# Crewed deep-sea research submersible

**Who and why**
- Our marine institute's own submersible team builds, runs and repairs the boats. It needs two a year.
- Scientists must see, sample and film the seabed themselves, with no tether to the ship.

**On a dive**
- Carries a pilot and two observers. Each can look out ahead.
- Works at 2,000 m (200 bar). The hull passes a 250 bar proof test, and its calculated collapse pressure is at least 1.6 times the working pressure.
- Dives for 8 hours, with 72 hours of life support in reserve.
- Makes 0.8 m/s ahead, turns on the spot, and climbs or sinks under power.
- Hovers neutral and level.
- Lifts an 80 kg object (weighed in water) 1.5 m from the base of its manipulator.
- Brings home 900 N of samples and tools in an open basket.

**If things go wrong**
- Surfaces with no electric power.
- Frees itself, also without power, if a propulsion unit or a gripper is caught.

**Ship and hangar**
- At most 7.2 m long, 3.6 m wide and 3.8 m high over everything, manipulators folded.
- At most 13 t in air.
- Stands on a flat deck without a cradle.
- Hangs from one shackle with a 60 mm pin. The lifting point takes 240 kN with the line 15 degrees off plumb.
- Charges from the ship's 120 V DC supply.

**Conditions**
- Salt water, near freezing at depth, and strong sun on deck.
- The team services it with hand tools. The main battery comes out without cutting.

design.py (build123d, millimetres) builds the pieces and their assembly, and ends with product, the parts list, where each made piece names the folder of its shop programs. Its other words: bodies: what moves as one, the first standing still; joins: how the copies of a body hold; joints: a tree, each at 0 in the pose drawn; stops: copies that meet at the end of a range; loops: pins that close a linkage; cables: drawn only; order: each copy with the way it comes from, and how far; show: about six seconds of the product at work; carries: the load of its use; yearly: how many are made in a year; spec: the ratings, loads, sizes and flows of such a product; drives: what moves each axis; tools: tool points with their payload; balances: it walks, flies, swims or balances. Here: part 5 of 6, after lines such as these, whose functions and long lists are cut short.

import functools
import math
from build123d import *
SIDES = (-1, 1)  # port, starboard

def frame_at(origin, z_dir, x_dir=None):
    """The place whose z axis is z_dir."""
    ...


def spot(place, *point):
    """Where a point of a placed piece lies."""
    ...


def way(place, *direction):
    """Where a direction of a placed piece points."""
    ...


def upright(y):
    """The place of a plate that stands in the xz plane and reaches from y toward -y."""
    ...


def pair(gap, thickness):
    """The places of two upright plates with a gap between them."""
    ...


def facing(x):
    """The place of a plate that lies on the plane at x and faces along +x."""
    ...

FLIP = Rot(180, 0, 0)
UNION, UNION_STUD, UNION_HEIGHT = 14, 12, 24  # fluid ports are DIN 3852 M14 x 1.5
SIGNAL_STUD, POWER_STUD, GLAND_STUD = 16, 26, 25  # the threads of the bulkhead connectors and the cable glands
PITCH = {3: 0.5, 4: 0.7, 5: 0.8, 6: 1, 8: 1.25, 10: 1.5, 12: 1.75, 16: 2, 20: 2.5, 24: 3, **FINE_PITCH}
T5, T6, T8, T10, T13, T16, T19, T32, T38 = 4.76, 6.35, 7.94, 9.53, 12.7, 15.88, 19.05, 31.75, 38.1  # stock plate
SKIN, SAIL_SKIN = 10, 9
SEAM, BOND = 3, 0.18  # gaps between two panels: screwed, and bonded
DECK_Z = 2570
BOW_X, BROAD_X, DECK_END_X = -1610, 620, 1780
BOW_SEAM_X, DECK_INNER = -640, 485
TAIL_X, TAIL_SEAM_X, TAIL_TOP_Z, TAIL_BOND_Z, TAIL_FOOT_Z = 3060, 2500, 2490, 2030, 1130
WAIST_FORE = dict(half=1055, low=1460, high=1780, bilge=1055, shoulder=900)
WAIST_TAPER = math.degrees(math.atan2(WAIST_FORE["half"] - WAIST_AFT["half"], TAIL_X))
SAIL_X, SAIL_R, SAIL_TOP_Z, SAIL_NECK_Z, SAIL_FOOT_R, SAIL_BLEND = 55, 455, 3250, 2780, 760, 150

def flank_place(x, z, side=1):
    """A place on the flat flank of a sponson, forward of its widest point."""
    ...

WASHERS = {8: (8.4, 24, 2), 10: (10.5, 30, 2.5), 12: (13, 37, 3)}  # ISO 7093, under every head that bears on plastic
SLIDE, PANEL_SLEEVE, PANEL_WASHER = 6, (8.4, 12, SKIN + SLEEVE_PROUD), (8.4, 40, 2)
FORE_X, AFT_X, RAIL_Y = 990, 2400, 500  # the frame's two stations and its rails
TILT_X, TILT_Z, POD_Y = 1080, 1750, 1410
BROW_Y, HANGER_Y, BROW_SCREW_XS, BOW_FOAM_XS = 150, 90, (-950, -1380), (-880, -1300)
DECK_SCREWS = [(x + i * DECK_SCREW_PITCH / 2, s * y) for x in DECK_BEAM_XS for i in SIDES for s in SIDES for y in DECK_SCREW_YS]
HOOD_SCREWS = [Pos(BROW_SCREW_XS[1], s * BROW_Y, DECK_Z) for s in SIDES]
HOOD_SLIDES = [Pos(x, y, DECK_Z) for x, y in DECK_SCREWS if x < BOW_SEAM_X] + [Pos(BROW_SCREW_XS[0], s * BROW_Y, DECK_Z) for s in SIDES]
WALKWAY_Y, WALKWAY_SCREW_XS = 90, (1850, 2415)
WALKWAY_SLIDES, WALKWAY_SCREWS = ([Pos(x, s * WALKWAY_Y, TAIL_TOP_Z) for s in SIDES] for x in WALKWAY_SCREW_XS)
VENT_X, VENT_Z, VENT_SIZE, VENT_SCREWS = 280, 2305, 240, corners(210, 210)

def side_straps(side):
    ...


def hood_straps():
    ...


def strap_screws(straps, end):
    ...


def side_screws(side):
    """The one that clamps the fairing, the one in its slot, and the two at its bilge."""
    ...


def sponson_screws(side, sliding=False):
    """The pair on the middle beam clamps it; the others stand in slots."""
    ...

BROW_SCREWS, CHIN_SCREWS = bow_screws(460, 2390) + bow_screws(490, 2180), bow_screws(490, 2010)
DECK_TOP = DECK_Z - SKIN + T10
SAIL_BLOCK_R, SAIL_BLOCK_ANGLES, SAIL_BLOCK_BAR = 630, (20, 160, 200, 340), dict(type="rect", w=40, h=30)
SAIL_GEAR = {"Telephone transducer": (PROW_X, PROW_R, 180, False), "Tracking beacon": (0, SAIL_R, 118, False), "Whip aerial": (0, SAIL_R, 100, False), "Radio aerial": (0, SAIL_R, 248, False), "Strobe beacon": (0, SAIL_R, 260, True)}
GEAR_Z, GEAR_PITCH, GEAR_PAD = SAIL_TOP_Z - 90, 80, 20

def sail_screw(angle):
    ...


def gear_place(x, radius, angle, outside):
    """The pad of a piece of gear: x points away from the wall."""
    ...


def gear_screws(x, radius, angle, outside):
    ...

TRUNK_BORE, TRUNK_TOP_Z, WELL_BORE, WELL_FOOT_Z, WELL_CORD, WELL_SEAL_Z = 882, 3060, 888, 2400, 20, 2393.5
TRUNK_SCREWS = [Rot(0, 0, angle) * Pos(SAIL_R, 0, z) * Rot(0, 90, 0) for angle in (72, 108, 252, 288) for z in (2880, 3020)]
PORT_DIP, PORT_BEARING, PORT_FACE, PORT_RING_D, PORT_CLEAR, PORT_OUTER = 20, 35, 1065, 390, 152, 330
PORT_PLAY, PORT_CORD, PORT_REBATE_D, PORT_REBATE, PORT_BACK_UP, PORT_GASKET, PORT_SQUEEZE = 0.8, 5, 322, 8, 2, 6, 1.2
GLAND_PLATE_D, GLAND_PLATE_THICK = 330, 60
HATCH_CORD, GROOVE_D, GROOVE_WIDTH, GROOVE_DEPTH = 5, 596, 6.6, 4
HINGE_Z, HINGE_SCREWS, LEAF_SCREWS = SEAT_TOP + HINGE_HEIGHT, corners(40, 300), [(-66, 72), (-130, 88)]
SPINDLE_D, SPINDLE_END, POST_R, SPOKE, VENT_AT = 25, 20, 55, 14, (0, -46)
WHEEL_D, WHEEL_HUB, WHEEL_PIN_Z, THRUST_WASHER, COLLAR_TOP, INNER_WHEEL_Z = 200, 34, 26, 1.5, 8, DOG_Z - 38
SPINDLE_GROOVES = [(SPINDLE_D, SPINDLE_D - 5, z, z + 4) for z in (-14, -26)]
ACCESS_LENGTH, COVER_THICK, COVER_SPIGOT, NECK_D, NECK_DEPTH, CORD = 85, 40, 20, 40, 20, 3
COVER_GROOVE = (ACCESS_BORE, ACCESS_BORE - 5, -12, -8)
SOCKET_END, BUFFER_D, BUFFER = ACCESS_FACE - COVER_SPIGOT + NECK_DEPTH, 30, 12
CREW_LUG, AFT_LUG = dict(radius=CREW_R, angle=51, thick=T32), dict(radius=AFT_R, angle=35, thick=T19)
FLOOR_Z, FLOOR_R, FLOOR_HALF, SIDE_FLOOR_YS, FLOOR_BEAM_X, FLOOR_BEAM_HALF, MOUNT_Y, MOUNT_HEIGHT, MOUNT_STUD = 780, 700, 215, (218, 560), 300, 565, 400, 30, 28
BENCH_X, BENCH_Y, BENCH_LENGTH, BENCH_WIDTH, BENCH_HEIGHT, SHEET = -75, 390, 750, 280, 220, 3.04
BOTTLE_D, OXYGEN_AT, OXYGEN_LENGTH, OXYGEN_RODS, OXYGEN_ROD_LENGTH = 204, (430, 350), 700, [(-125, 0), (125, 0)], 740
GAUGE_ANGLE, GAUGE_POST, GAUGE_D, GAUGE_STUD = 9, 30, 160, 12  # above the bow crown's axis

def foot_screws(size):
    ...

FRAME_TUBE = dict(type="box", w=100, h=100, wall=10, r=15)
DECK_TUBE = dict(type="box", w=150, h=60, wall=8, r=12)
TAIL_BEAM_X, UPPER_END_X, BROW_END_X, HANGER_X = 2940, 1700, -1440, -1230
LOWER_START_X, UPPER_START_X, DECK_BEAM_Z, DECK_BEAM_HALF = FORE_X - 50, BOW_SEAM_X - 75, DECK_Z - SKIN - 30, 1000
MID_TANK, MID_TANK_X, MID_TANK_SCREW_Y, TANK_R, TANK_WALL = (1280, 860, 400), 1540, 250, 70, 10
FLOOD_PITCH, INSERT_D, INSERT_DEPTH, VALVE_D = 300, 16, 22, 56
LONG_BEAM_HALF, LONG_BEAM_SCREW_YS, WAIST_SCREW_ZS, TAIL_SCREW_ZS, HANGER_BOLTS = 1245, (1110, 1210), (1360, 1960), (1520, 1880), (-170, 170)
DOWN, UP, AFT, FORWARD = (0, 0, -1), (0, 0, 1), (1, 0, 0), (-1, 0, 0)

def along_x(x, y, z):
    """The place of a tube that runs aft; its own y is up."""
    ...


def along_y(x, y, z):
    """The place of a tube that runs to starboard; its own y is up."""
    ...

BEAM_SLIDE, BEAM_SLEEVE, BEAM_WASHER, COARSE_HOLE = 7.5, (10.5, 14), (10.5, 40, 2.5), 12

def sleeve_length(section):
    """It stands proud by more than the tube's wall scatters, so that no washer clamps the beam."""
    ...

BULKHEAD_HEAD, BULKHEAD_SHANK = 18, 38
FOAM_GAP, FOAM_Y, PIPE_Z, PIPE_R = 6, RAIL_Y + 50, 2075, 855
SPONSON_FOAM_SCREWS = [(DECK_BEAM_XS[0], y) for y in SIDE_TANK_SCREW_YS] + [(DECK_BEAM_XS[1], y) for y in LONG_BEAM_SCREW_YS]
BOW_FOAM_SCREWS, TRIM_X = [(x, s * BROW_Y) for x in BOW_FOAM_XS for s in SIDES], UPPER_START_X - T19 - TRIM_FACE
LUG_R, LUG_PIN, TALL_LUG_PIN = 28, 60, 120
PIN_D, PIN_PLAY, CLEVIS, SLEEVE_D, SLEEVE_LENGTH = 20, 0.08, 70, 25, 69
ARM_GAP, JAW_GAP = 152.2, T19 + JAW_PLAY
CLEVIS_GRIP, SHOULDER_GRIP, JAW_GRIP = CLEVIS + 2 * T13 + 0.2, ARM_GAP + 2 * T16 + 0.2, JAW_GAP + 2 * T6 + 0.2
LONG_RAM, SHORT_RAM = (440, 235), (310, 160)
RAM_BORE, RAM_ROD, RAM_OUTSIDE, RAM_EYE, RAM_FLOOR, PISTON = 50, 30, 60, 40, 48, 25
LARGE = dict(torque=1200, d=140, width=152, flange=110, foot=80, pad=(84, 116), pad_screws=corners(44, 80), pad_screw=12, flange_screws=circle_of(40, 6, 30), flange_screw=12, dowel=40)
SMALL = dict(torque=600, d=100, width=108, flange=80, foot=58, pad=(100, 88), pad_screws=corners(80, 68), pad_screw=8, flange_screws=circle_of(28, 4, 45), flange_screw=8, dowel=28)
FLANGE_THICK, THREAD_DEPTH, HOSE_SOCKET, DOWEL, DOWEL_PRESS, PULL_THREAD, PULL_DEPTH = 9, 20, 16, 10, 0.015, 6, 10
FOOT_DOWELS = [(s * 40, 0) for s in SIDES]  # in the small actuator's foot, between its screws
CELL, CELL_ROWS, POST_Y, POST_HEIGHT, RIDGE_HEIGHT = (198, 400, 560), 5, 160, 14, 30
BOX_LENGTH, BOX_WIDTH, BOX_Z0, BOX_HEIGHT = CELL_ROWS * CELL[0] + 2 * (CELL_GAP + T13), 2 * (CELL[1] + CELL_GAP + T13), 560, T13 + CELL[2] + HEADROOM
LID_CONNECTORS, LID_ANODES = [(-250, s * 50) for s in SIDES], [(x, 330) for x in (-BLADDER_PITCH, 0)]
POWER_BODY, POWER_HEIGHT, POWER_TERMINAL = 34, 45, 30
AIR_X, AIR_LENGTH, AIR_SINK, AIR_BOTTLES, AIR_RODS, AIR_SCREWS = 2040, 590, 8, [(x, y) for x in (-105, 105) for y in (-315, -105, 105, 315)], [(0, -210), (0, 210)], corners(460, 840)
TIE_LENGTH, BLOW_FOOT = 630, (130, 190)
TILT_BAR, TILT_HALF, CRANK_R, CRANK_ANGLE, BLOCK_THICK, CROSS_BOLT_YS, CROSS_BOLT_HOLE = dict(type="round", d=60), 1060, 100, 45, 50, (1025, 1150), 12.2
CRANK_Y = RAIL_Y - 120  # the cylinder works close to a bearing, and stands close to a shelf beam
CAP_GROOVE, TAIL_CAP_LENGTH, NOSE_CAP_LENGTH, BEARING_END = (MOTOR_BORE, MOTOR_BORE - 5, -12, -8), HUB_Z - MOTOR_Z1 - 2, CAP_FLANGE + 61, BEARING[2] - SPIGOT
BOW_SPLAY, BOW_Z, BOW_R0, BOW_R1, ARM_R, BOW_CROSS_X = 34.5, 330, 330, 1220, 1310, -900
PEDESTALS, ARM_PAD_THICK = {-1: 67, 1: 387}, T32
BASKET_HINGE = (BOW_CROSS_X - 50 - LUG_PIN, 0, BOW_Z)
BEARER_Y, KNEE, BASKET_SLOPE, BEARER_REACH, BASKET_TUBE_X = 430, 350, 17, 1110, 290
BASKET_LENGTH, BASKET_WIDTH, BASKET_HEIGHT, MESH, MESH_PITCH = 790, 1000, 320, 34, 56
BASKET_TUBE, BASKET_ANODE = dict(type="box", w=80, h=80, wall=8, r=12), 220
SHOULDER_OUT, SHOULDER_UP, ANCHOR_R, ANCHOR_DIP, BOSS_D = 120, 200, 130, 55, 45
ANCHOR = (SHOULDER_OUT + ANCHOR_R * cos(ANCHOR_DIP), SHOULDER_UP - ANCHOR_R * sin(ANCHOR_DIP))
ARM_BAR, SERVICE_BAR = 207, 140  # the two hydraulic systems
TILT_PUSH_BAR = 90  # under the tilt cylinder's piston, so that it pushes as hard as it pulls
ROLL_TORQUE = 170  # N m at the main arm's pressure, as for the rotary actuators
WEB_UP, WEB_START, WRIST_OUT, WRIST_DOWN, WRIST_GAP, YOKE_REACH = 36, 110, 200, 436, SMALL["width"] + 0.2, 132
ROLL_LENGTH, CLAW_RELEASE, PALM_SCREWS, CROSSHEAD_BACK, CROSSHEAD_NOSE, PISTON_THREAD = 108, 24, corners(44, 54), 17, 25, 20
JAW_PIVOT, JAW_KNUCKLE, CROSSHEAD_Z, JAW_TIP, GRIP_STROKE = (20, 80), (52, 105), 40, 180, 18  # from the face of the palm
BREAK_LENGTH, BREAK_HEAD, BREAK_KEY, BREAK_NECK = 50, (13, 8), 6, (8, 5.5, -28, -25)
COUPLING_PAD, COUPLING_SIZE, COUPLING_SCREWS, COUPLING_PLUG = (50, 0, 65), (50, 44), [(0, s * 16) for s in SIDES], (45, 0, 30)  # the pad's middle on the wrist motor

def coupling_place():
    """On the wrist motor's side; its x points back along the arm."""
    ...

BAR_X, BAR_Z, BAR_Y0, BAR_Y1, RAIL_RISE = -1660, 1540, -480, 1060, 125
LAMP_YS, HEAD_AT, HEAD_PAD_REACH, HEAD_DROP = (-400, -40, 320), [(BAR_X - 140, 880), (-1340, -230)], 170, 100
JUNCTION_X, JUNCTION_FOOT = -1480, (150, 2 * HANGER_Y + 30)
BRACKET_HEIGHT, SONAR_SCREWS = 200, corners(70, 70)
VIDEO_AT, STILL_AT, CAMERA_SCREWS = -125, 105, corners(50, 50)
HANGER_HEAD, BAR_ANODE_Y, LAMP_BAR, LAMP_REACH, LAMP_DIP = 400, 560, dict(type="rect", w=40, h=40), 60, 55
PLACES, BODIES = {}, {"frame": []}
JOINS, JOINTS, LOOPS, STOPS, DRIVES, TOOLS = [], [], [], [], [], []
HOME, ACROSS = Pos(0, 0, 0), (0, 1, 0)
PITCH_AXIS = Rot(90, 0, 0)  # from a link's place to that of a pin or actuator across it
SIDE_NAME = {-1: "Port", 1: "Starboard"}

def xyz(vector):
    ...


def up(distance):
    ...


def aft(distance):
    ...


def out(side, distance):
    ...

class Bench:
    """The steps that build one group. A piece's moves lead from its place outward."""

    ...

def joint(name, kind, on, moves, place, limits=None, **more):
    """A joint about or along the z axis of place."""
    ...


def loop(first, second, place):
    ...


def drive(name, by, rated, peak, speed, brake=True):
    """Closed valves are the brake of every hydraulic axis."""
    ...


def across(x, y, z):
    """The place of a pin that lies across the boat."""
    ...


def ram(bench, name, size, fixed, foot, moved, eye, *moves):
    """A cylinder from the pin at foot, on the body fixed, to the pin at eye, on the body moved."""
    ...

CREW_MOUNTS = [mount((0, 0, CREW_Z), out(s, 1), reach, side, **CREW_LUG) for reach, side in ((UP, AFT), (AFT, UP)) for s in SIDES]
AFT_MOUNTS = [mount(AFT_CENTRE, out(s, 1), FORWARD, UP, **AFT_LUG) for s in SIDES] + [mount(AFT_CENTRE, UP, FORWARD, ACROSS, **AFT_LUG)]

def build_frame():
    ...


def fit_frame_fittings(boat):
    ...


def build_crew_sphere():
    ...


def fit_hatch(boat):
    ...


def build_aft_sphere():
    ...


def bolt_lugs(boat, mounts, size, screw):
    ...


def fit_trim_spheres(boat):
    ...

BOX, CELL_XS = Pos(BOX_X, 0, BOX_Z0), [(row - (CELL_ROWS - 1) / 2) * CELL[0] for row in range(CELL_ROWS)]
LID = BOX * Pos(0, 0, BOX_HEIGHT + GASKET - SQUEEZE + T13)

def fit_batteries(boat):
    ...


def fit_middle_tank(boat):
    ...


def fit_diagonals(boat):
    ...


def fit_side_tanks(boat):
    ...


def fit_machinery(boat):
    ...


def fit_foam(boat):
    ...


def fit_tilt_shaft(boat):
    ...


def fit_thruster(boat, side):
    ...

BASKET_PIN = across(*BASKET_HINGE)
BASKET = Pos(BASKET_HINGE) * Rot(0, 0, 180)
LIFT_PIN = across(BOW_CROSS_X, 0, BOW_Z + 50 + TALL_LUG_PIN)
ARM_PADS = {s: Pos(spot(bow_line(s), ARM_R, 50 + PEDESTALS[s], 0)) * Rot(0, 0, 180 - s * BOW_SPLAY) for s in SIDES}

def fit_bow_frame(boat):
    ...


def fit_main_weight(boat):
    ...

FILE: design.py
def fit_basket(boat):
    basket, floor_at = Bench("basket", "basket"), BASKET * Pos(KNEE, 0, 0) * Rot(0, -BASKET_SLOPE, 0) * Pos(BEARER_REACH - BASKET_LENGTH / 2, 0, 40)
    bearers = basket.put_all("Bearer", [BASKET * p for p in pair(2 * BEARER_Y - T19, T19)])
    tube = basket.put("Basket tube", along_y(BASKET_HINGE[0] - BASKET_TUBE_X, T19 / 2 - BEARER_Y, BOW_Z), up(-200), weld=bearers)
    eye = across(BASKET_HINGE[0] - BASKET_TUBE_X, 0, BOW_Z + BASKET_TUBE["h"] / 2 + LUG_PIN)
    basket.clevis("Alloy lug", eye, DOWN, tube, [up(600)])
    floor = basket.put("Basket floor", floor_at, up(600), weld=bearers)
    sides = basket.put_all("Basket side", [floor_at * Pos(0, 0, T5 + BASKET_HEIGHT / 2) * p for p in pair(BASKET_WIDTH - 2 * T5, T5)], up(400), weld=floor)
    ends = basket.put_all("Basket end", [floor_at * Pos(0, 0, T5 + BASKET_HEIGHT / 2) * Rot(0, 0, 90) * p for p in pair(BASKET_LENGTH - 2 * T5, T5)], way(floor_at, 0, 0, 700), weld=[floor, *sides])
    for place, bearer in zip(pair(2 * BEARER_Y - T19, T10), bearers):
        basket.put("Basket brace", BASKET * place, way(BASKET, -200, 0, 400), weld=[bearer, ends[1]])
    for s, bearer in zip(SIDES, bearers[::-1]):
        basket.put("Pivot sleeve", Pos(0, s * BEARER_Y, 0) * BASKET_PIN * Pos(0, 0, -SLEEVE_LENGTH / 2), out(s, 200), press=bearer)
    basket.put("Anode", Pos(BASKET_HINGE[0] - BASKET_TUBE_X, T19 / 2 - BEARER_Y + BASKET_ANODE, BOW_Z + BASKET_TUBE["h"] / 2), up(50))
    boat.take(basket, aft(-800))
    for s in SIDES:
        boat.clevis_pin(frame_at((BASKET_HINGE[0], s * BEARER_Y, BOW_Z), out(s, -1), AFT))
    cylinder = ram(boat, "lift", SHORT_RAM, "frame", LIFT_PIN, "basket", eye, up(900))
    joint("basket lift", "hinge", "frame", "basket", BASKET_PIN, (-17, 8), after={"second shoulder": 30})
    drive("basket lift", cylinder, 1950, 2400, 5)


# ---------------------------------------------------------------- arms and camera heads
LINKS = {}


def rating(torque, speed, bar=ARM_BAR):
    """Rated and peak torque, and speed. With a bar, the unit works below the pressure that it is sold for; relief valves open a quarter higher."""
    rated = round(torque * bar / ARM_BAR)
    return rated, round(1.25 * rated), speed


def actuator(bench, size, case, shaft, moved, fixed, *moves):
    """A rotary actuator: its shaft is bolted to the link before, and its case carries the next."""
    kind = "Large" if size is LARGE else "Small"
    labels = [bench.copy(f"{kind} actuator shaft", shaft, fixed), bench.copy(f"{kind} actuator case", case, moved)]
    bench.step(labels, moves)
    return labels


def bolt_flange(bench, size, face, screw, dowel, cheek, body=None):
    """face is the outside of the cheek; the dowel is driven in flush with it, with its thread outward."""
    bench.put(f"Dowel {DOWEL}x{dowel}", face * Pos(size["dowel"], 0, -dowel), way(face, 0, 0, dowel + 10), body=body, press=cheek)
    bench.screws(screw, face, size["flange_screws"], body=body)

def bolt_flanges(bench, size, shaft, thickness, screw, dowel, cheeks, body):
    for face, cheek in zip((shaft, shaft * FLIP), cheeks):
        bolt_flange(bench, size, face * Pos(0, 0, size["width"] / 2 + 0.1 + thickness), screw, dowel, cheek, body)


def fit_yoke(bench, name, case, body, moved, angle, limits, speed, bar, **more):
    """A welded fork on the foot of a small actuator, with the next one in it."""
    yoke = Bench(f"{name} yoke", body)
    back = yoke.put("Yoke plate", case * facing(SMALL["foot"]))
    cheeks = yoke.put_all("Yoke cheek", [case * p for p in pair(WRIST_GAP, T10)], way(case, 50, 0, 0), weld=back)
    bench.take(yoke, way(case, 150, 0, 0))
    face = case * facing(SMALL["foot"] + T10)
    bench.put_all(f"Dowel {DOWEL}x24", [face * Pos(x, y, -24) for x, y in FOOT_DOWELS], way(face, 0, 0, 34), body=body, press=back)
    bench.screws("M8x25", face, SMALL["pad_screws"], body=body)
    shaft = case * Pos(YOKE_REACH, 0, 0) * PITCH_AXIS
    turned_to = LINKS[name] = shaft * Rot(0, 0, angle)
    drive(name, actuator(bench, SMALL, turned_to, shaft, moved, body, way(case, 200, 0, 0)), *rating(SMALL["torque"], speed, bar))
    bolt_flanges(bench, SMALL, shaft, T10, "M8x25", 24, cheeks, body)
    joint(name, "hinge", body, moved, shaft, limits, **more)
    return turned_to


def fit_hand(arm, name, case, body, payload, bar):
    """The wrist motor with its jaw cylinder, and two jaws that a crosshead works through links."""
    pad, roll, grip = case * facing(SMALL["foot"]), f"{name} hand", f"{name} crosshead"
    motor = pad * Pos(0, 0, CLAW_RELEASE)
    nose = motor * Pos(0, 0, ROLL_LENGTH)
    face, ahead = nose * Pos(0, 0, T10), way(nose, 0, 0, 250)
    arm.put("Claw release", pad, ahead, body=body)
    parts = [arm.copy("Wrist motor", motor, body), arm.copy("Wrist motor shaft", nose, roll), arm.copy("Jaw piston", nose, grip)]
    arm.step(parts, [ahead])
    arm.put_all("Break screw", [motor * Pos(x, y, 10) for x, y in SMALL["pad_screws"]], way(motor, 0, 0, BREAK_LENGTH + 10), body=body)
    coupling = motor * coupling_place()
    arm.put("Claw coupling", coupling, way(coupling, 0, 0, 60), body=body)
    arm.screws("M5x20", coupling * Pos(0, 0, 10), COUPLING_SCREWS, body=body)
    palm = Bench(f"{name} palm", roll)
    base = palm.put("Palm", nose)
    cheeks = palm.put_all("Palm cheek", [face * p for p in pair(JAW_GAP, T6)], ahead, weld=base)
    palm.put("Crosshead", face * Pos(0, 0, CROSSHEAD_Z) * upright(T19 / 2), ahead, body=grip)
    arm.take(palm, ahead)
    arm.screws("M8x20", face, PALM_SCREWS, body=roll)
    joint(f"{name} wrist roll", "hinge", body, roll, nose)
    joint(f"{name} jaw", "slide", roll, grip, nose, (-GRIP_STROKE, 0))
    STOPS.extend({"joint": f"{name} jaw", "at": end, "between": [parts[2], parts[1]]} for end in (-GRIP_STROKE, 0))
    drive(f"{name} wrist roll", parts[:2], *rating(ROLL_TORQUE, 210, bar))
    drive(f"{name} jaw", parts[1:], 19000, 23000, 10)  # both jaws work at the services' pressure
    for hand, half in (("left", face), ("right", face * Rot(0, 0, 180))):
        jaw, link = f"{name} {hand} jaw", f"{name} {hand} link"
        pivot, knuckle, root = (half * Pos(x, 0, z) * PITCH_AXIS for x, z in (JAW_PIVOT, JAW_KNUCKLE, (JAW_KNUCKLE[0], CROSSHEAD_Z)))
        arm.put("Jaw", half * upright(T19 / 2), way(half, 150, 0, 0), body=jaw)
        arm.put_all("Jaw link", [half * Pos(JAW_KNUCKLE[0], 0, CROSSHEAD_Z) * p for p in pair(JAW_GAP, T6)], way(half, 100, 0, 0), body=link)
        for place, owner in ((pivot, roll), (knuckle, link), (root, link)):
            arm.pin("Jaw pin", "Lock nut M8", place, JAW_GAP, T6, JAW_GRIP, owner)
        joint(jaw, "hinge", roll, jaw, pivot)
        joint(link, "hinge", grip, link, root)
        loop(link, jaw, knuckle)
    LINKS[f"{name} hand"] = pad
    TOOLS.append({"on": cheeks[0], "at": xyz(spot(face, 0, 0, JAW_TIP - 20)), "payload_kg": payload})


def fit_arm(boat, name, side, sizes, swing, lift, wrist_bend, ranges, payload, raised):
    """An arm with its elbow folded: swing, lift and wrist_bend are its pose. Its shoulder moves to raised before it unfolds."""
    unfolded = {f"{name} shoulder": raised, f"{name} elbow": 80}
    pad, title, bar = ARM_PADS[side] * Pos(0, 0, ARM_PAD_THICK), name.capitalize(), sizes["bar"]
    base = LINKS[f"{name} turret"] = Pos(pad.position) * Rot(0, 0, 180 + swing)
    upper = LINKS[f"{name} upper arm"] = base * Pos(SHOULDER_OUT, 0, SHOULDER_UP) * Rot(0, -lift, 0)
    fore = LINKS[f"{name} forearm"] = upper * Pos(sizes["length"], 0, 0) * Rot(0, 90, 0)
    arm, turret, upper_arm, forearm = Bench(f"{name} arm"), *(Bench(f"{name} {link}", f"{name} {link}") for link in ("turret", "upper arm", "forearm"))
    case = base * Pos(0, 0, LARGE["width"] / 2)
    drive(f"{name} azimuth", actuator(arm, LARGE, case, pad * Pos(0, 0, LARGE["width"] / 2), turret.body, "frame"), *rating(LARGE["torque"], 30, bar))
    joint(f"{name} azimuth", "hinge", "frame", turret.body, base, ranges["azimuth"])

    shoulder, anchor = upper * PITCH_AXIS, base * Pos(ANCHOR[0], 0, ANCHOR[1]) * PITCH_AXIS
    back = turret.put("Turret plate", case * facing(LARGE["foot"]))
    cheeks = turret.put_all("Turret cheek", [base * p for p in pair(CLEVIS, T13)], way(base, 50, 0, 0), weld=back)
    boss = turret.put("Shoulder boss", shoulder * Pos(0, 0, 0.3 - ARM_GAP / 2), way(shoulder, 0, 0, 200), weld=cheeks)
    for end in (shoulder, shoulder * FLIP):
        turret.put("Pivot sleeve", end * Pos(0, 0, ARM_GAP / 2 - 0.3 - SLEEVE_LENGTH), way(end, 0, 0, 100), press=boss)
    arm.take(turret, way(base, 100, 0, 0))
    arm.screws("M12x30", case * facing(LARGE["foot"] + T13), LARGE["pad_screws"], body=turret.body)

    eye = upper * Pos(sizes["ram_at"], 0, WEB_UP - LUG_PIN) * PITCH_AXIS
    web = upper_arm.put(f"{title} arm web", upper * Pos(0, 0, WEB_UP))
    upper_arm.clevis("Arm lug", eye, way(upper, 0, 0, 1), web)
    plates = [upper_arm.put(f"{title} arm plate", upper * place, way(upper, 0, s * 50, 0), weld=web) for s, place in zip(SIDES, pair(ARM_GAP, T16))]
    arm.take(upper_arm, way(upper, 400, 0, 0))
    arm.pin("Shoulder pin", "Lock nut M16", shoulder, ARM_GAP, T16, SHOULDER_GRIP, upper_arm.body)
    joint(f"{name} shoulder", "hinge", turret.body, upper_arm.body, shoulder, ranges["shoulder"])
    drive(f"{name} shoulder", ram(arm, name, sizes["ram"], turret.body, anchor, upper_arm.body, eye, way(base, 150, 0, 0) + way(upper, 0, 0, -200)), *rating(sizes["torque"], 30))

    elbow, elbow_shaft = fore * PITCH_AXIS, upper * Pos(sizes["length"], 0, 0) * PITCH_AXIS
    drive(f"{name} elbow", actuator(arm, LARGE, elbow, elbow_shaft, forearm.body, upper_arm.body, way(upper, 250, 0, 0)), *rating(LARGE["torque"], 45, bar))
    bolt_flanges(arm, LARGE, elbow_shaft, T16, "M12x35", 32, plates, upper_arm.body)
    joint(f"{name} elbow", "hinge", upper_arm.body, forearm.body, elbow, ranges["elbow"], after={f"{name} shoulder": raised})
    root = forearm.put("Forearm root", elbow * facing(LARGE["foot"]))
    plates = forearm.put_all("Forearm plate", [fore * p for p in pair(WRIST_GAP, T10)], way(fore, 50, 0, 0), weld=root)
    arm.take(forearm, way(fore, 300, 0, 0))
    arm.screws("M12x30", elbow * facing(LARGE["foot"] + T13), LARGE["pad_screws"], body=forearm.body)

    wrist_shaft, body = fore * Pos(WRIST_OUT, 0, -WRIST_DOWN) * PITCH_AXIS, f"{name} wrist"
    case = LINKS[body] = wrist_shaft * Rot(0, 0, wrist_bend - 90)
    drive(f"{name} wrist pitch", actuator(arm, SMALL, case, wrist_shaft, body, forearm.body, way(fore, 250, 0, 0)), *rating(SMALL["torque"], 60, bar))
    bolt_flanges(arm, SMALL, wrist_shaft, T10, "M8x25", 24, plates, forearm.body)
    joint(f"{name} wrist pitch", "hinge", forearm.body, body, wrist_shaft, ranges["pitch"], after=unfolded)
    if "yaw" in ranges:
        case, body = fit_yoke(arm, f"{name} wrist yaw", case, body, f"{name} yaw case", 0, ranges["yaw"], 60, bar, after=unfolded), f"{name} yaw case"
    fit_hand(arm, name, case, body, payload, bar)
    boat.take(arm, up(1500))
    bolt_flange(boat, LARGE, ARM_PADS[side] * FLIP, "M12x50", 50, f"Arm pad-{SIDES.index(side) + 1}")


HEAD_PADS = [Pos(*HEAD_AT[0], BAR_Z - 30 - T13), Pos(*HEAD_AT[1], BAR_Z - 30 - HEAD_DROP) * Rot(0, 0, 90) * FLIP]  # one head stands on its pad, the other hangs
JUNCTION = Pos(JUNCTION_X, 0, BAR_Z + 30)
LAMP_BLOCKS = [frame_at((BAR_X - 30, y, BAR_Z), FORWARD, DOWN) for y in LAMP_YS]
LAMPS = [block * Pos(0, 0, LAMP_REACH) * Rot(0, LAMP_DIP, 0) for block in LAMP_BLOCKS]
SONAR_SHELF = Pos(BAR_X - 60, BAR_Y1 + T10 / 2, BAR_Z + BRACKET_HEIGHT) * Rot(0, 0, 180)


def fit_light_bar(boat):
    bar = Bench("light bar")
    tube = bar.put("Light bar", along_y(BAR_X, BAR_Y0, BAR_Z))
    arms = bar.put_all("Bar arm", [along_x(BAR_X + 30, s * HANGER_Y, BAR_Z) for s in SIDES], aft(100), weld=tube)
    for s, under in zip(SIDES, arms):
        hanger = bar.put("Hanger", Pos(HANGER_X, s * HANGER_Y, BAR_Z + 30), up(100), weld=under)
        bar.put("Hanger head", along_x(HANGER_X - HANGER_HEAD / 2, s * HANGER_Y, DECK_BEAM_Z), up(100), weld=hanger)
    bar.put_all("Lamp block", LAMP_BLOCKS, aft(-200), weld=tube)
    end = bar.put("Bar end", Pos(BAR_X, BAR_Y0, BAR_Z) * upright(0), out(-1, 100), weld=tube)
    bracket = bar.put("Bar bracket", Pos(BAR_X, BAR_Y1, BAR_Z) * Rot(0, 0, 180) * upright(0), out(1, 100), weld=tube)
    bar.put("Bar rail", along_y(BAR_X, BAR_Y0, BAR_Z + RAIL_RISE), aft(-400), weld=[end, bracket])
    bar.put("Sonar shelf", SONAR_SHELF, up(100), weld=bracket)
    post = bar.put("Head post", Pos(HEAD_AT[1][0], -HANGER_Y, BAR_Z - 30 - HEAD_DROP), up(-100), weld=arms[0])
    pads = [bar.put("Head pad", pad, up(-200), weld=above) for pad, above in zip(HEAD_PADS, (tube, post))]
    bar.put("Bow junction", JUNCTION, up(250), aft(-600))
    bar.screws("M8x20", JUNCTION * Pos(0, 0, 10), foot_screws(JUNCTION_FOOT))
    bar.put_all("Lamp", LAMPS, way(LAMPS[0], 0, 0, 300))
    bar.put("Anode", frame_at((BAR_X + 30, BAR_ANODE_Y, BAR_Z), AFT), aft(50))
    for name, pad, label, pan, tilt in zip(("starboard camera", "port camera"), HEAD_PADS, pads, ((-68, 100), (-112, 68)), ((-25, 65), (-42, 46))):
        shaft = pad * Pos(0, 0, T13 + SMALL["width"] / 2)
        case = LINKS[f"{name} pan"] = Pos(shaft.position) * Rot(0, 0, 180)
        drive(f"{name} pan", actuator(bar, SMALL, case, shaft, f"{name} yoke", "frame", way(pad, 0, 0, 300)), *rating(SMALL["torque"], 20, SERVICE_BAR))
        bolt_flange(bar, SMALL, pad * FLIP, "M8x30", 24, label)
        joint(f"{name} pan", "hinge", "frame", f"{name} yoke", case, pan)
        head = fit_yoke(bar, f"{name} tilt", case, f"{name} yoke", name, -45, tilt, 20, SERVICE_BAR) * facing(SMALL["foot"])
        cameras = Bench(f"{name}s", name)
        cameras.put("Camera plate", head)
        for kind, at in (("Video camera", VIDEO_AT), ("Still camera", STILL_AT)):
            cameras.put(kind, head * Pos(at, 0, T10), way(head, 0, 0, 450))
            cameras.screws("M8x25", head * Pos(at, 0, 0) * FLIP, CAMERA_SCREWS)
        bar.take(cameras, way(head, 0, 0, 400))
        bar.screws("M8x25", head * Pos(0, 0, T10), SMALL["pad_screws"], body=name)
    boat.take(bar, aft(-1500))
    for s in SIDES:
        outside = frame_at((HANGER_X, s * (BROW_Y + 30), DECK_BEAM_Z), out(s, 1), AFT)
        boat.screws("M10x140", outside, [(x, 0) for x in HANGER_BOLTS])
        boat.put_all("Lock nut M10", [outside * Pos(x, 0, -120) * FLIP for x in HANGER_BOLTS], out(s, -40), up(400))


# ---------------------------------------------------------------- fairings and sail
SAIL = Pos(SAIL_X, 0, 0)
TREADS = [(-1370, 690, 80), (-960, 540, 0), (-960, 760, 0), (-300, 860, 0), (-220, 1150, 7), (190, 1010, 90), (830, 720, 0), (830, 1060, 0), (1400, 690, 0), (1390, 1000, -8)]  # x, y, heading; both sides


def strap_up(bench, straps, end):
    for place in straps:
        bench.put("Seam strap", place * Pos(0, 0, -SKIN - T10), way(place, 0, 0, -30), aft(end * -300))
    bench.skin_screws(20, strap_screws(straps, end))


def fit_after_fairings(boat):
    for s in SIDES:
        side = Bench(f"{SIDE_NAME[s].lower()} fairing")
        side.put(f"{SIDE_NAME[s]} fairing", HOME)
        strap_up(side, side_straps(s), -1)
        boat.take(side, out(s, 900))
        boat.skin_screws(25, side_screws(s)[:1])
        boat.sliding_screws(25, side_screws(s)[1:])
    tail = Bench("tail")
    top = tail.put("Tail top", HOME)
    for s in SIDES:
        tail.put(f"{SIDE_NAME[s]} quarter", HOME, out(s, 1000), glue=top)
    strap_up(tail, hood_straps(), 1)
    boat.take(tail, aft(1800))
    boat.skin_screws(20, strap_screws(side_straps(-1) + side_straps(1), 1))
    boat.put("After hood", HOME, up(800))
    boat.skin_screws(20, strap_screws(hood_straps(), -1) + WALKWAY_SCREWS)
    boat.sliding_screws(20, WALKWAY_SLIDES)


def fit_deck(boat):
    skins = {}
    for s in SIDES:
        name = SIDE_NAME[s]
        boat.put(f"{name} sponson foam", HOME, out(s, 1000))
        under, screws = Pos(0, 0, DECK_BEAM_Z - 30), [(x, s * y) for x, y in SPONSON_FOAM_SCREWS]
        boat.screws("M10x25", under * Pos(0, 0, DECK_TUBE["wall"]), screws[2:], up(400))
        boat.beam_screws(DECK_TUBE, under, screws[:2])
        sponson = Bench(f"{name.lower()} sponson")
        skins[s] = sponson.put(f"{name} sponson", HOME)
        sponson.put(f"{name} chine", Pos(0, s * (WAIST_FORE["half"] + SEAM), 0) * Rot(0, 0, -s * WAIST_TAPER), up(-100), glue=skins[s])
        vent = flank_place(VENT_X, VENT_Z, s)
        sponson.put("Vent grille", vent, way(vent, 0, 0, 100))
        sponson.screws("M4x12", vent * Pos(0, 0, SHEET), VENT_SCREWS)
        boat.take(sponson, out(s, 1200))
        boat.skin_screws(20, sponson_screws(s))
        boat.sliding_screws(20, sponson_screws(s, True))
    bow = Bench("bow fairing")
    hood = bow.put("Bow hood", HOME)
    bow.put("Bow chine", HOME, up(-100), glue=hood)
    boat.take(bow, aft(-2000))
    boat.skin_screws(20, HOOD_SCREWS)
    boat.sliding_screws(20, HOOD_SLIDES)
    boat.skin_screws(30, BROW_SCREWS + CHIN_SCREWS)
    boat.put("Sonar", SONAR_SHELF * Pos(0, 0, T10), up(10), aft(-800))
    boat.screws("M8x20", SONAR_SHELF * Pos(0, 0, T10 + 10), SONAR_SCREWS)
    boat.put("Head lamp", SONAR_SHELF * Pos(190, 0, T10), up(20), aft(-800))
    deck = Bench("deck plate")
    sheet = deck.put("Deck plate", Pos(0, 0, DECK_Z - SKIN))
    deck.put("Lower trunk", Pos(0, 0, WELL_FOOT_Z), up(-100), weld=sheet)
    deck.put("Upper trunk", SAIL * Pos(0, 0, DECK_TOP), up(100), weld=sheet)
    deck.put_all("Sail block", [SAIL * Rot(0, 0, a) * Pos(SAIL_BLOCK_R, 0, DECK_TOP) for a in SAIL_BLOCK_ANGLES], up(100), weld=sheet)
    boat.take(deck, up(500))
    boat.put_all("Button screw M8x20", [Pos(x, y, DECK_TOP) for x, y in DECK_SCREWS if x > BOW_SEAM_X and abs(y) < DECK_INNER], up(400))
    for s in SIDES:
        for x, y, heading in TREADS:
            boat.put("Tread", Pos(x, s * y, DECK_Z) * Rot(0, 0, s * heading), up(400), glue=hood if x < BOW_SEAM_X else skins[s])
    boat.put("Deck mat", Pos(0, 0, DECK_Z), up(400), glue=hood)
    boat.put_all("Tread", [Pos((DECK_END_X + TAIL_SEAM_X) / 2, s * WALKWAY_Y, TAIL_TOP_Z) for s in SIDES], up(500), glue="After hood-1")


def fit_sail(boat):
    front = Bench("sail front")
    front.put("Sail front", SAIL)
    for name, where in SAIL_GEAR.items():
        place = SAIL * gear_place(*where)
        front.put(name, place, way(place, 30, 0, 0), up(600))
        front.skin_screws(25, [SAIL * p for p in gear_screws(*where)])
    boat.take(front, up(800))
    boat.put("Sail back", SAIL, up(1100))
    boat.skin_screws(25, [SAIL * sail_screw(a) for a in SAIL_BLOCK_ANGLES])
    boat.skin_screws(30, [SAIL * place for place in TRUNK_SCREWS])
    for place in TRUNK_SCREWS:
        boat.put("Lock nut M8", SAIL * place * Pos(0, 0, TRUNK_BORE / 2 - 0.07 - SAIL_R) * FLIP, way(place, 0, 0, -200), up(800))


def build_boat():
    boat = Bench("boat")
    boat.take(build_frame())
    fit_frame_fittings(boat)
    fit_main_weight(boat)
    fit_middle_tank(boat)
    fit_tilt_shaft(boat)
    fit_machinery(boat)
    fit_diagonals(boat)
    fit_side_tanks(boat)
    boat.take(build_crew_sphere(), up(-150), (-150, 0, -210), aft(-3000))
    bolt_lugs(boat, CREW_MOUNTS, CREW_LUG, "M20x90")
    fit_hatch(boat)
    fit_batteries(boat)
    boat.take(build_aft_sphere(), aft(1500))
    bolt_lugs(boat, AFT_MOUNTS, AFT_LUG, "M20x65")
    fit_light_bar(boat)
    fit_bow_frame(boat)
    fit_trim_spheres(boat)
    fit_foam(boat)
    fit_after_fairings(boat)
    fit_deck(boat)
    for side in SIDES:
        fit_thruster(boat, side)
    fit_sail(boat)
    return boat.steps


ORDER = build_boat()

# ================================================================ parts list
STEEL, STAINLESS, ALLOY, TITANIUM = "structural steel S355", "stainless steel 316", "aluminium 6061-T6", "titanium grade 2"
HULL_STEEL = "certified hull steel 690 MPa"
BLACK, WHITE, GREY = "black paint", "white paint", "light grey paint"
MADE = {  # material and finish: pieces
    ("ASA", "#f1f1ee plastic"): "Bow hood, Bow chine, Port sponson, Starboard sponson, Port chine, Starboard chine, Port fairing, Starboard fairing, After hood, Tail top, Port quarter, Starboard quarter",
    ("ASA", "#d93a14 plastic"): "Sail front, Sail back",
    ("HDPE", "white plastic"): "Side tank, Middle tank",
    ("acrylic", "clear"): "Viewport",
    ("acetal (POM)", "black plastic"): "Runner, Runner liner",
    ("rubber NBR", "black rubber"): "Tread, Port gasket, Box gasket, Can gasket, Packer",
    ("rubber NBR", "#b8935c rubber"): "Deck mat",
    ("FR4", "green plastic"): "Valve driver",
    ("phosphor bronze", "bronze"): "Pivot sleeve, Bearing block, Dog spacer",
    (HULL_STEEL, WHITE): "Bow crown, Stern crown, Hatch petal, Petal, Port ring, Gland plate, Coaming, Hatch dome, Hatch boss, Aft hemisphere, Access ring, Trim hemisphere, Trim boss, Hatch seat, Hatch ring",
    ("alloy steel 42CrMo4", WHITE): "Access cover",  # bolted on, and turned from bar that comes quenched and tempered
    (STEEL, WHITE): "Hatch arm, Crew lug, Aft lug, Floor post, Stand post, Stand plate, Gauge post",
    (STEEL, BLACK): "Outrigger, Lower rail, Fore post, Aft post, Upper rail, Cross beam, Lifting beam, Aft beam, Raker, Diagonal, Diagonal tab, Shelf beam, Shelf, Battery guide, Deck beam, Long deck beam, Brow beam, Trim bracket, Lifting eye, Eye rib, Walkway beam, Walkway post, Service panel, Oxygen panel, Crew cleat, Cleat rib, Aft cleat, Steel lug, Tall lug, "
                    "Fore stay, Aft stay, Fore bilge stay, Aft bilge stay, Leg head, Leg, Leg strut, Leg brace, Leg web, Skid, Skid tie, Skid shoe, Tow lug, Gusset, Bow beam, Weight arm, Bow cross beam, Port pedestal, Starboard pedestal, Arm pad, Forward weight, Main weight, Bottle tray, Bottle clamp",
    (STAINLESS, "stainless steel"): "Seam strap, Vent grille, Hatch spindle, Latch crank, Latch link, Hatch dog, Motor shaft, Bearing retainer, Neck plate, Clevis pin, Shoulder pin, Jaw pin, Break screw, Crosshead",
    (STAINLESS, BLACK): "Port retainer, Tilt shaft, Crank, Shaft collar",
    (ALLOY, WHITE): "Deck plate, Sail block, Box floor, Box side, Box end, Box rib, Box lid, Runner pad, Floor beam, Cabin floor, Side floor, Rack side, Rack top, Rack shelf, Rack foot, Bottle foot",
    ("aluminium 5052-H32", WHITE): "Bench, Upper trunk, Lower trunk",
    (ALLOY, BLACK): "Alloy lug, Can base, Can cover, Charging can, Motor housing, Vane, Duct ring, Shaft socket, Nose cap, Tail cap, Bearer, Basket brace, Basket tube, Basket floor, Basket side, Basket end, "
                    "Hanger, Hanger head, Lamp block, Bar arm, Light bar, Bar rail, Bar end, Bar bracket, Sonar shelf, Head post, Head pad, Camera plate",
    ("aluminium 5052-H32", BLACK): "Nozzle",
    (TITANIUM, GREY): "Main arm plate, Main arm web",
    (TITANIUM, BLACK): "Turret plate, Turret cheek, Shoulder boss, Second arm plate, Second arm web, Arm lug, Forearm root, Forearm plate, Yoke plate, Yoke cheek, Palm, Palm cheek, Jaw link, Jaw",
}


def thread(d, start, along, length, male=False):
    return {"male": male, "d": d, "pitch": PITCH[d], "from": xyz(start), "to": xyz(Vector(start) + Vector(along) * length)}


def bought(name, grams, finish=BLACK, material="aluminium", threads=()):
    return {"bought": name, "grams": grams, "finish": finish, "material": material, **({"threads": list(threads)} if threads else {})}


def cylinder_parts(kind, size, grams):
    name = f"hydraulic cylinder {RAM_BORE}/{RAM_ROD} x {size[1]}, bronze-bushed cross tubes for {PIN_D} mm pins, position sensor, 260 bar"
    return {f"{kind} cylinder barrel": bought(name, grams[0], BLACK, STAINLESS), f"{kind} cylinder rod": bought(name, grams[1], "chrome", STAINLESS)}


def actuator_parts(kind, size, grams):
    name = f"helical hydraulic rotary actuator {size['torque']} N m at {ARM_BAR} bar, oil ways through the shaft, position sensor"
    foot = [thread(size["pad_screw"], (size["foot"], y, z), FORWARD, THREAD_DEPTH) for y, z in size["pad_screws"]]
    flanges = [thread(size["flange_screw"], (x, y, s * size["width"] / 2), up(-s), THREAD_DEPTH) for s in SIDES for x, y in size["flange_screws"]]
    return {f"{kind} actuator case": bought(name, grams[0], BLACK, "titanium", foot), f"{kind} actuator shaft": bought(name, grams[1], "stainless steel", STAINLESS, flanges)}


def foam_part(place, grams, inserts=()):
    return bought(f"syntactic foam module 385 kg/m3 for 2000 m, cast to fit the {place}", grams, "#e8d9a0 plastic", "epoxy", inserts)


def foam_parts(kind, grams, inserts=lambda side: ()):
    return {f"{SIDE_NAME[s]} {kind} foam": foam_part(f"{kind}, {SIDE_NAME[s].lower()}", mass, inserts(s)) for s, mass in zip(SIDES, grams)}


PORT_STUD = [thread(UNION, up(0), DOWN, UNION_STUD, True)]
POWER_THREAD = [thread(POWER_STUD, up(0), DOWN, UNION_STUD, True)]
GEAR_THREADS = [thread(8, up(s * GEAR_PITCH / 2), AFT, 16) for s in SIDES]
CAMERA_THREADS = [thread(8, (x, y, 0), UP, 16) for x, y in CAMERA_SCREWS]
WRIST_UNIT, MOTOR_UNIT = f"hydraulic orbital wrist motor {ROLL_TORQUE} N m at {ARM_BAR} bar with jaw cylinder 45/16 x {GRIP_STROKE}", "frameless three-phase brushless motor 150 x 140 with Hall sensors, 120 V 3.7 kW, 30 N m at 1200 rpm, runs in oil"
HINGE_UNIT = "spring-balanced torque hinge for hatches, 330 N m, stainless, with stop and floating leaf"
BOUGHT = {
    **cylinder_parts("Long", LONG_RAM, (3900, 3100)), **cylinder_parts("Short", SHORT_RAM, (2900, 2300)),
    **actuator_parts("Large", LARGE, (7500, 6500)), **actuator_parts("Small", SMALL, (2900, 2300)),
    "Wrist motor": bought(WRIST_UNIT, 2300, BLACK, "titanium", [thread(5, spot(coupling_place(), x, y, 0), FORWARD, 12) for x, y in COUPLING_SCREWS]),
    "Claw coupling": bought(f"five-way pull-apart hydraulic coupling, {ARM_BAR} bar, pressure-balanced, self-sealing halves, parts at 50 N", 400, BLACK, STAINLESS),
    "Breakaway coupling": bought("breakaway hose coupling M14x1.5, stainless, self-sealing halves, parts at 100 N", 110, "stainless steel", STAINLESS, PORT_STUD),
    **{f"Dowel {DOWEL}x{length}": bought(f"pull dowel ISO 8733 {DOWEL} m6 x {length}, stainless, with M{PULL_THREAD} extraction thread", grams, "stainless steel", STAINLESS, [thread(PULL_THREAD, up(length), DOWN, PULL_DEPTH)])
       for length, grams in ((24, 12), (32, 17), (50, 28))},
    "Wrist motor shaft": bought(WRIST_UNIT, 2400, "stainless steel", STAINLESS, [thread(8, (x, y, 0), DOWN, 11.5) for x, y in PALM_SCREWS]),
    "Jaw piston": bought(WRIST_UNIT, 380, "chrome", STAINLESS, [thread(12, up(T10 + CROSSHEAD_Z - CROSSHEAD_BACK), UP, PISTON_THREAD, True)]),
    "Stator": bought(MOTOR_UNIT, 9500, "copper", "steel"), "Rotor": bought(MOTOR_UNIT, 6300, "steel", "steel"),
    "Bearing inner ring": {"bought": "BEARING 6205"}, "Bearing outer ring": {"bought": "BEARING 6205"},
    "Shaft seal": bought("spring-loaded lip seal for seawater, shaft 25, seat 40, FKM", 12, "black rubber", "rubber FKM"),
    "Cap seal": {"bought": f"ORING {CAP_GROOVE[1]}x{CORD}", "material": "rubber NBR"}, "Cover seal": {"bought": f"ORING {COVER_GROOVE[1]}x{CORD}", "material": "rubber NBR"},
    "Hatch seal": bought(f"O-ring of {HATCH_CORD} mm cord, NBR 50 Shore A, stretched 2 % to fit", 44, "black rubber", "rubber NBR"),
    "Port seal": {"bought": f"ORING {PORT_REBATE_D}x{PORT_CORD}", "material": "rubber NBR"}, "Spindle seal": {"bought": f"ORING {SPINDLE_GROOVES[0][1]}x{CORD}", "material": "rubber NBR"},
    "Back-up ring": bought(f"back-up ring {PORT_REBATE_D} x {PORT_OUTER} x {PORT_BACK_UP} for an O-ring, acetal, scarf-cut", 12, "white plastic", "acetal"),
    "Dog shim": bought("laminated shim 13.5 x 40 x 2, stainless, peels in layers of 0.05", 9, "stainless steel", STAINLESS),
    "Trunk seal": bought(f"round rubber cord {WELL_CORD}, EPDM 40 Shore A, joined to a ring", 1000, "black rubber", "rubber EPDM"),
    "Handwheel": bought(f"spoked handwheel {WHEEL_D}, bore {SPINDLE_END}, stainless", 1900, "stainless steel", STAINLESS),
    "Thrust washer": bought(f"thrust washer 26 x 44 x {THRUST_WASHER}, PTFE on bronze", 12, "bronze", "bronze"),
    "Circlip": bought("shaft circlip DIN 471 25 x 1.2, groove 23.9 x 1.3", 1.838, "blackened spring steel", "spring steel"),
    "Link screw": bought("shoulder screw 10 x 10, M8, ISO 7379, stainless", 21, "stainless steel", STAINLESS, [thread(8, up(0), DOWN, 13, True)]),
    "Stop post": bought("shoulder screw 10 x 30, M8, ISO 7379, stainless", 33, "stainless steel", STAINLESS, [thread(8, up(0), DOWN, 13, True)]),
    "Stop valve": bought("angle needle valve M14x1.5, stainless, oxygen clean, with soft seal, 630 bar", 190, "stainless steel", STAINLESS, PORT_STUD),
    "Oxygen valve": bought("oxygen fill valve M14x1.5, Monel, oxygen clean, with check valve and capped CGA 540 inlet, 207 bar", 320, "brass", "Monel", PORT_STUD),
    "Oil coupling": bought("flat-face quick coupling ISO 16028 size 6, M14x1.5, stainless, self-sealing, with cap", 130, "stainless steel", STAINLESS, PORT_STUD),
    "Bulkhead fitting": bought("bulkhead fitting M24 with an M14x1.5 port at each end, stainless, oxygen clean, 400 bar", 190, "stainless steel", STAINLESS,
                               [thread(24, up(-T13), DOWN, BULKHEAD_SHANK - T13, True), thread(UNION, up(BULKHEAD_HEAD), DOWN, UNION_STUD + 3), thread(UNION, up(-BULKHEAD_SHANK), UP, UNION_STUD + 3)]),
    "Cable gland": bought("oil-tight cable gland M25x1.5 for a 12 mm cable, stainless, 10 bar", 70, "stainless steel", STAINLESS, [thread(GLAND_STUD, up(0), DOWN, UNION_STUD, True)]),
    "Sea inlet": bought("sintered inlet filter and snubber M14x1.5, stainless, with soft seal, 400 bar", 50, "stainless steel", STAINLESS, PORT_STUD),
    "Depth gauge": bought(f"Bourdon depth gauge {GAUGE_D}, 0 to 2500 m, with pressure transmitter 24 V 4 to 20 mA", 1400, "stainless steel", STAINLESS, [thread(10, up(0), DOWN, GAUGE_STUD, True)]),
    "Altimeter": bought("deep-sea echo altimeter 200 kHz, 100 m, 24 V 2 W, RS-485", 700, threads=[thread(10, up(0), DOWN, 10, True)]),
    "Equalising valve": bought("needle valve M14x1.5, stainless, worked from either end, 400 bar", 200, "stainless steel", STAINLESS, PORT_STUD),
    "Rubber mount": bought(f"rubber buffer mount 50 x {MOUNT_HEIGHT} M10, stud {MOUNT_STUD} mm and tapped hole", 140, "black rubber", "rubber NR", [thread(10, up(0), DOWN, MOUNT_STUD, True), thread(10, up(MOUNT_HEIGHT), DOWN, 10)]),
    "Anode": bought("zinc anode 100 x 30 with M10 stud", 1650, "zinc", "zinc", [thread(10, up(0), DOWN, 10, True)]),
    "Nose anode": bought("zinc anode 40 x 15 with M8 stud", 100, "zinc", "zinc", [thread(8, up(0), DOWN, 9, True)]),
    "Wave washer": {**bought("wave spring washer for bearing 6205, 51.6 x 43.5 x 0.6, 100 N", 2.85, "bright steel", "spring steel"), "flexible": True},
    "Thruster release": bought(f"hydraulic release coupling for a {TILT_BAR['d']} shaft, 1500 N m, with break bolt, 630 bar", 5200, BLACK, STAINLESS),
    "Claw release": bought("flat hydraulic jack, piston 76, 630 bar", 900, BLACK, "titanium"),
    "Hatch hinge base": bought(HINGE_UNIT, 8500, "stainless steel", STAINLESS),

    "Hatch hinge leaf": bought(HINGE_UNIT, 4200, "stainless steel", STAINLESS, [thread(12, (x, T19 / 2, z), ACROSS, 24) for x, z in LEAF_SCREWS]),
    "Union": bought("straight male union M14x1.5, stainless, with soft seal, 630 bar", 45, "stainless steel", STAINLESS, PORT_STUD),
    "Plug": bought("screw plug M14x1.5, stainless, with soft seal, 400 bar", 22, "stainless steel", STAINLESS, PORT_STUD),
    "Tank insert": bought("closed-end threaded insert, M16 outside and M10 inside", 30, "stainless steel", STAINLESS, [thread(10, up(0), DOWN, INSERT_DEPTH), thread(INSERT_D, up(0), DOWN, INSERT_DEPTH + 5, True)]),
    "Vent valve": bought("air-piloted tank vent valve, 14 bore, with blow inlet and sealing flange", 750, "stainless steel", STAINLESS, [thread(20, up(-TANK_WALL), DOWN, 22, True)]),
    "Blow valve": bought("subsea air valve block 207 bar, 24 V blow and vent solenoids, relief valve", 5500, "stainless steel", STAINLESS),
    "Hand pump": bought("hydraulic hand pump 630 bar with reservoir and three-way selector", 4000, GREY, "steel"),
    "Bladder": bought("flat bladder compensator 5.5 L with gas vent and fill port", 6000, "black rubber", "acetal", PORT_STUD),
    "Main fuse": bought("bolt-on battery link fuse 250 A 150 V DC", 600, "copper", "copper"),
    "Cell buffer": bought("round rubber buffer 36 x 31, NBR 60 Shore A", 40, "black rubber", "rubber NBR"),
    "Buffer": bought(f"self-adhesive rubber buffer disc {BUFFER_D} x {BUFFER}, NBR 60 Shore A", 10, "black rubber", "rubber NBR"),
    "Propeller": bought("four-bladed Kaplan propeller 290 x 260", 2600, "dark grey paint", "bronze"), "Drive pin": {"bought": "ISO2338 8x60", "finish": "stainless steel", "material": STAINLESS},
    "Monobloc": bought("lead-acid traction battery 12 V 330 Ah, monobloc", 135000, "black plastic", "PP", [thread(10, (0, s * POST_Y, CELL[2] + POST_HEIGHT), DOWN, POST_HEIGHT) for s in SIDES]),
    "Auxiliary battery": bought("oil-filled lead-acid battery 12 and 24 V 220 Ah, fused", 220000, WHITE, "glass fibre"),
    "Emergency battery": bought("sealed lead-acid battery 24 V 40 Ah, fused", 27000, "black plastic", "ABS"),
    "Wet connector": bought("wet-mate bulkhead connector M16, 21 contacts of 5 A, with its plug", 130, "black rubber", "brass", [thread(SIGNAL_STUD, up(0), DOWN, UNION_STUD, True)]),
    "Power connector": bought("wet-mate bulkhead connector M26x1.5, one pole 250 A for 50 mm2, with its plug", 380, "black rubber", "brass", POWER_THREAD),
    "Motor connector": bought("wet-mate bulkhead connector M26x1.5, three poles of 70 A and five signal contacts, with an unlocked plug that pulls out at 100 N", 340, "black rubber", "brass", POWER_THREAD),
    "Penetrator": bought("hull penetrator M24, stainless 316, 250 bar", 1000, "stainless steel", STAINLESS, [thread(24, up(-GLAND_PLATE_THICK), DOWN, 28, True)]),
    "Power unit": bought(f"oil-compensated hydraulic power unit 120 V 4 kW, 15 L/min at {SERVICE_BAR} bar", 62000),
    "Arm power unit": bought(f"oil-compensated hydraulic power unit 120 V 4 kW, 10 L/min at {ARM_BAR} bar", 62000),
    "Ballast pump": bought("hydraulically driven seawater pump 4 L/min at 220 bar, with strainer, flood and relief valves", 38000, "stainless steel", STAINLESS),
    "Contactor box": bought("oil-filled box with two-pole main contactor 120 V 250 A, two-pole charging isolator 100 A, fuses, pump starters and leak probe", 32000, GREY),
    "Motor controller": bought("twin reversing brushless motor controller 120 V 2 x 70 A in a pressure housing", 14000, GREY),
    "Valve manifold": bought(f"oil-filled manifold, fifteen 24 V double-solenoid valves with locking valves, {TILT_PUSH_BAR} bar reducing valve for the push of the tilt cylinder, and sequence valves for the weights", 30000, GREY),
    "Valve pack": bought(f"arm valve pack, seven servo valves with locking valves, {SERVICE_BAR} bar reducing valve for the jaw, 200 bar relief valve for the claw release, 24 V controller on RS-485", 16000),
    "Bow junction": bought("oil-filled junction box with hose bulkheads, 200 bar relief valve for the claw release, and leak probe", 5000),
    "Compensator": bought("spring-loaded oil compensator 2.5 L, 0.7 bar", 6500, GREY),
    "Air bottle": bought("steel air cylinder 15 L, 207 bar, with valve", 24000, GREY, "steel"),
    "Oxygen bottle": bought("steel oxygen cylinder 20 L, 182 bar, with valve, regulator and flowmeter", 28000, "green paint", "steel"),
    "Reserve oxygen": bought("steel oxygen cylinder 70 L, 182 bar, two necks, one with an M14x1.5 outlet stud", 92000, "green paint", "steel", [thread(UNION, up(-SOCKET_END), DOWN, UNION_STUD, True)]),
    "Scrubber": bought("CO2 scrubber with fan 24 V 12 W", 11000, GREY), "Master arm": bought("master arm and controller 24 V, RS-485", 4000, GREY),
    "Control panel": bought("panel with two-pole main switch, breakers and gauges", 16000, GREY),
    "Pilot console": bought("pilot's console 24 V with thruster levers, valve switches, stop button and screen", 3500, GREY),
    "Cushion": bought("fire-resistant seat pad 370 x 260 x 25", 300, "blue fabric", "foam"),
    **foam_parts("sponson", (260000, 260000), lambda side: [thread(10, (x, side * y, DECK_BEAM_Z - 30), DOWN, INSERT_DEPTH) for x, y in SPONSON_FOAM_SCREWS]),
    **foam_parts("waist", (276000, 295000)), **foam_parts("tail", (256000, 256000), lambda side: [thread(10, (AFT_X + 50, side * RAIL_Y, z), AFT, INSERT_DEPTH) for z in TAIL_SCREW_ZS]),
    "Bow foam": foam_part("bow", 114000, [*[thread(10, (x, y, DECK_BEAM_Z - 30), DOWN, INSERT_DEPTH) for x, y in BOW_FOAM_SCREWS],
                                          *[thread(8, spot(p, 0, 0, -SKIN), way(p, 0, 0, -1), INSERT_DEPTH) for p in BROW_SCREWS + CHIN_SCREWS]]),
    "Release": bought("hydraulic weight release with M20 break stud, 630 bar", 2300, "stainless steel", STAINLESS, [thread(20, up(-95), DOWN, 40, True)]),
    "Video camera": bought("deep-sea video camera 24 V 15 W", 9500, threads=CAMERA_THREADS), "Still camera": bought("deep-sea still camera with flash 24 V 10 W", 3600, threads=CAMERA_THREADS),
    "Lamp": bought("deep-sea lamp 120 V 250 W", 1100, threads=[thread(8, up(0), DOWN, 9, True)]),
    "Head lamp": bought("deep-sea spot lamp 120 V 250 W", 1900, threads=[thread(8, up(0), DOWN, 9, True)]),
    "Sonar": bought("scanning sonar head 24 V 15 W", 1700),
    "Telephone transducer": bought("underwater telephone transducer", 5200, threads=GEAR_THREADS), "Tracking beacon": bought("acoustic tracking beacon 24 V", 2600, threads=GEAR_THREADS),
    "Whip aerial": bought("radio beacon with aerial, own cells", 900, threads=GEAR_THREADS), "Radio aerial": bought("VHF aerial", 600, WHITE, threads=GEAR_THREADS),
    "Strobe beacon": bought("strobe and pinger, own cells", 7500, threads=GEAR_THREADS),
    "Tie rod": {"bought": f"ROD M12x{TIE_LENGTH}", "finish": "stainless steel"}, "Long tie rod": {"bought": f"ROD M12x{OXYGEN_ROD_LENGTH}", "finish": "stainless steel"},
    **{f"Washer M{d}": bought(f"large washer {hole} x {outside} x {thick}", grams, "stainless steel", STAINLESS) for (d, (hole, outside, thick)), grams in zip(WASHERS.items(), (6, 12, 22))},
    "Panel washer": bought("wide washer {} x {} x {}".format(*PANEL_WASHER), 19, "stainless steel", STAINLESS),
    "Panel sleeve": bought("spacer sleeve {} x {} x {}, stainless".format(*PANEL_SLEEVE), 5, "stainless steel", STAINLESS),
    "Beam washer": bought("wide washer {} x {} x {}".format(*BEAM_WASHER), 23, "stainless steel", STAINLESS),
    **{f"Beam sleeve {length}": bought("spacer sleeve {} x {} x {}, stainless".format(*BEAM_SLEEVE, length), grams, "stainless steel", STAINLESS)
       for length, grams in ((sleeve_length(DECK_TUBE), 5), (sleeve_length(FRAME_TUBE), 6))},
    "Board spacer": bought("nylon spacer 3.2 x 6 x 8", 0.2, "white plastic", "PA6"),
}
STANDARDS = {"Screw": "ISO4762", "Button screw": "ISO7380", "Nut": "ISO4032", "Lock nut": "ISO7040", "Dowel": "ISO2338"}
PIECES = {name: {"folder": name.lower().replace(" ", "_"), "material": material, "finish": finish} for (material, finish), names in MADE.items() for name in names.split(", ")}
PIECES.update(BOUGHT)
for base, rods, thickness in (("Bottle tray", AIR_RODS, T13), ("Bottle foot", OXYGEN_RODS, T19)):
    PIECES[base]["threads"] = [thread(12, (x, y, 0), UP, thickness) for x, y in rods]
for fastener in [name for name in PLACES if name not in PIECES]:
    kind, size = fastener.rsplit(" ", 1)
    PIECES[fastener] = {"bought": f"{STANDARDS[kind]} {size}", "finish": "stainless steel", "material": STAINLESS}

# ================================================================ cables and hoses
# 120 V, 330 Ah: ten monoblocs with a 250 A fuse between two of them -> two 250 A connectors and 50 mm2 leads -> contactor box (two-pole contactor 250 A, fuses) ->
#     motor controller -> three phases and the Hall sensors of each thruster motor (31 A, 62 A peak); pump starters -> two power units (40 A each);
#     black bundle -> bow junction -> four lamps (2.1 A each).
#     Charging: two sockets on the service panel, with their posts in the oil of the charging can -> two-pole isolator (100 A) and fuse in the contactor box -> battery.
#     The isolator is closed from the panel on deck only, and falls open without power; for a dive the sockets are dead and carry blanking plugs.
# 24 V, 220 Ah: auxiliary battery -> contactor box -> penetrator -> panel (30 A) -> scrubber, master arm and pilot's console; the emergency battery backs them up.
#     Console -> panel -> two penetrators -> valve drivers (sixteen outputs of 0.2 A each) -> manifold coils: second arm, basket, tilt, shift, camera heads, ballast pump; blow valve.
#     Thruster levers -> power penetrator -> contactor box -> motor controller.
#     Master arm -> bow penetrator -> 24 V and RS-485 in the spiral loom -> valve pack (3 A) -> the main arm's servo valves and position sensors. Sensor leads run with each hose.
#     Bow penetrator -> black bundle -> bow junction -> cameras and sonar (3 A), whose signals return to the console; panel -> penetrator -> telephone, beacon and aerial on the sail.
#     Depth: sea inlet -> stop valve at the hull -> depth gauge, whose transmitter (20 mA) -> console. Altimeter (0.1 A) -> valve pack -> RS-485 -> console.
# The panel's main switch and the console's stop button open the contactor: thrusters and pumps stop, the locking valves shut, and life support stays on.
# Oil: power unit (140 bar, 15 L/min) -> manifold; arm power unit (207 bar, 10 L/min) -> spiral loom -> valve pack.
#     A reducing valve in the manifold feeds the full-bore side of the tilt cylinder, and one in the valve pack the main jaw.
#     Hand pump (630 bar) -> three stop valves at the hull -> the weights, one after another; both thrusters; both claws.
#     The claws' line passes through the rotary actuators, so relief valves at the arms hold it to 200 bar over the sea.
#     Every hose that crosses to a thruster or a claw ends in a coupling that pulls apart and shuts, so the boat comes free and keeps its oil.
#     The compensators keep the motors, the cans and the boxes at sea pressure. The rotary actuators pass oil and leads through their shafts.
# Air: eight bottles -> blow valve -> the valve on each soft tank. Water: sea <-> ballast pump <-> trim spheres.
# Oxygen: reserve -> stop valve on its cover -> stop valve at the hull -> panel. Air and oil are filled at the service panel, oxygen at a panel of its own; no two inlets are alike.
CABLES = []
BEHIND_CRANK = TILT_X + CRANK_R + 40
LARGE_SOCKET, SMALL_SOCKET = (size["width"] / 2 - HOSE_SOCKET for size in (LARGE, SMALL))


def cable(d, *route, finish="black rubber", wrap=None):
    """A run with rounded corners; a corner is a point on the frame, or (body, point). Inside a wrap of that diameter, it bends as the wrap does."""
    bodies, points = zip(*[(p[0], Vector(p[1])) if isinstance(p, tuple) and len(p) == 2 else ("frame", Vector(p)) for p in route])
    runs = [b - a for a, b in zip(points, points[1:])]
    through = [[bodies[0], points[0], runs[0]]]
    for k in range(1, len(runs)):
        cut = min(runs[k - 1].length * (0.9 if k == 1 else 0.48), runs[k].length * (0.9 if k == len(runs) - 1 else 0.48), 7 * (wrap or d))
        through += [[bodies[k], points[k] + run.normalized() * cut * end, run] for run, end in ((runs[k - 1], -1), (runs[k], 1))]
    through.append([bodies[-1], points[-1], runs[-1]])
    CABLES.append({"d": d, "finish": finish, "through": [[body, xyz(point), xyz(run.normalized())] for body, point, run in through]})


def on(body, place, *points):
    return [(body, spot(place, *point)) for point in points]


def to_the_thruster(side, z):
    """Out through the slot in the waist foam; to starboard, round the back of the crank."""
    inboard = [(BEHIND_CRANK, CRANK_Y - 90), (BEHIND_CRANK, CRANK_Y + 90), (1165, FOAM_Y)] if side > 0 else [(1165, 330)]
    return [(x, side * y, z) for x, y in [*inboard, (1165, 700)]]


def lay_battery_links():
    """The ten monoblocs in series: aft along one side, across, and forward along the other. The first link to port is the fuse."""
    z = T13 + CELL[2] + POST_HEIGHT / 2
    for s, (x, y) in zip(SIDES, LID_CONNECTORS):
        post, high = s * (CELL[1] / 2 - POST_Y), LID.position.Z - POWER_TERMINAL - 4 - BOX_Z0
        cable(12, *on("battery", BOX, (CELL_XS[0] + 12, post, z), (x - 85, post, z + 15), (x - 85, s * 300, high), (x, s * 300, high), (x, y + s * 6, high)))  # slack enough to lift the lid
        for row in range(s < 0, CELL_ROWS - 1):
            post = s * (CELL[1] / 2 + POST_Y * (-1) ** row)
            cable(12, *on("battery", BOX, (CELL_XS[row] + 12, post, z), (CELL_XS[row + 1] - 12, post, z)))
    outer, last = CELL[1] / 2 + POST_Y, CELL_XS[-1]
    cable(12, *on("battery", BOX, (last + 12, -outer, z), (last + 80, -outer, z), (last + 80, outer, z), (last + 12, outer, z)))
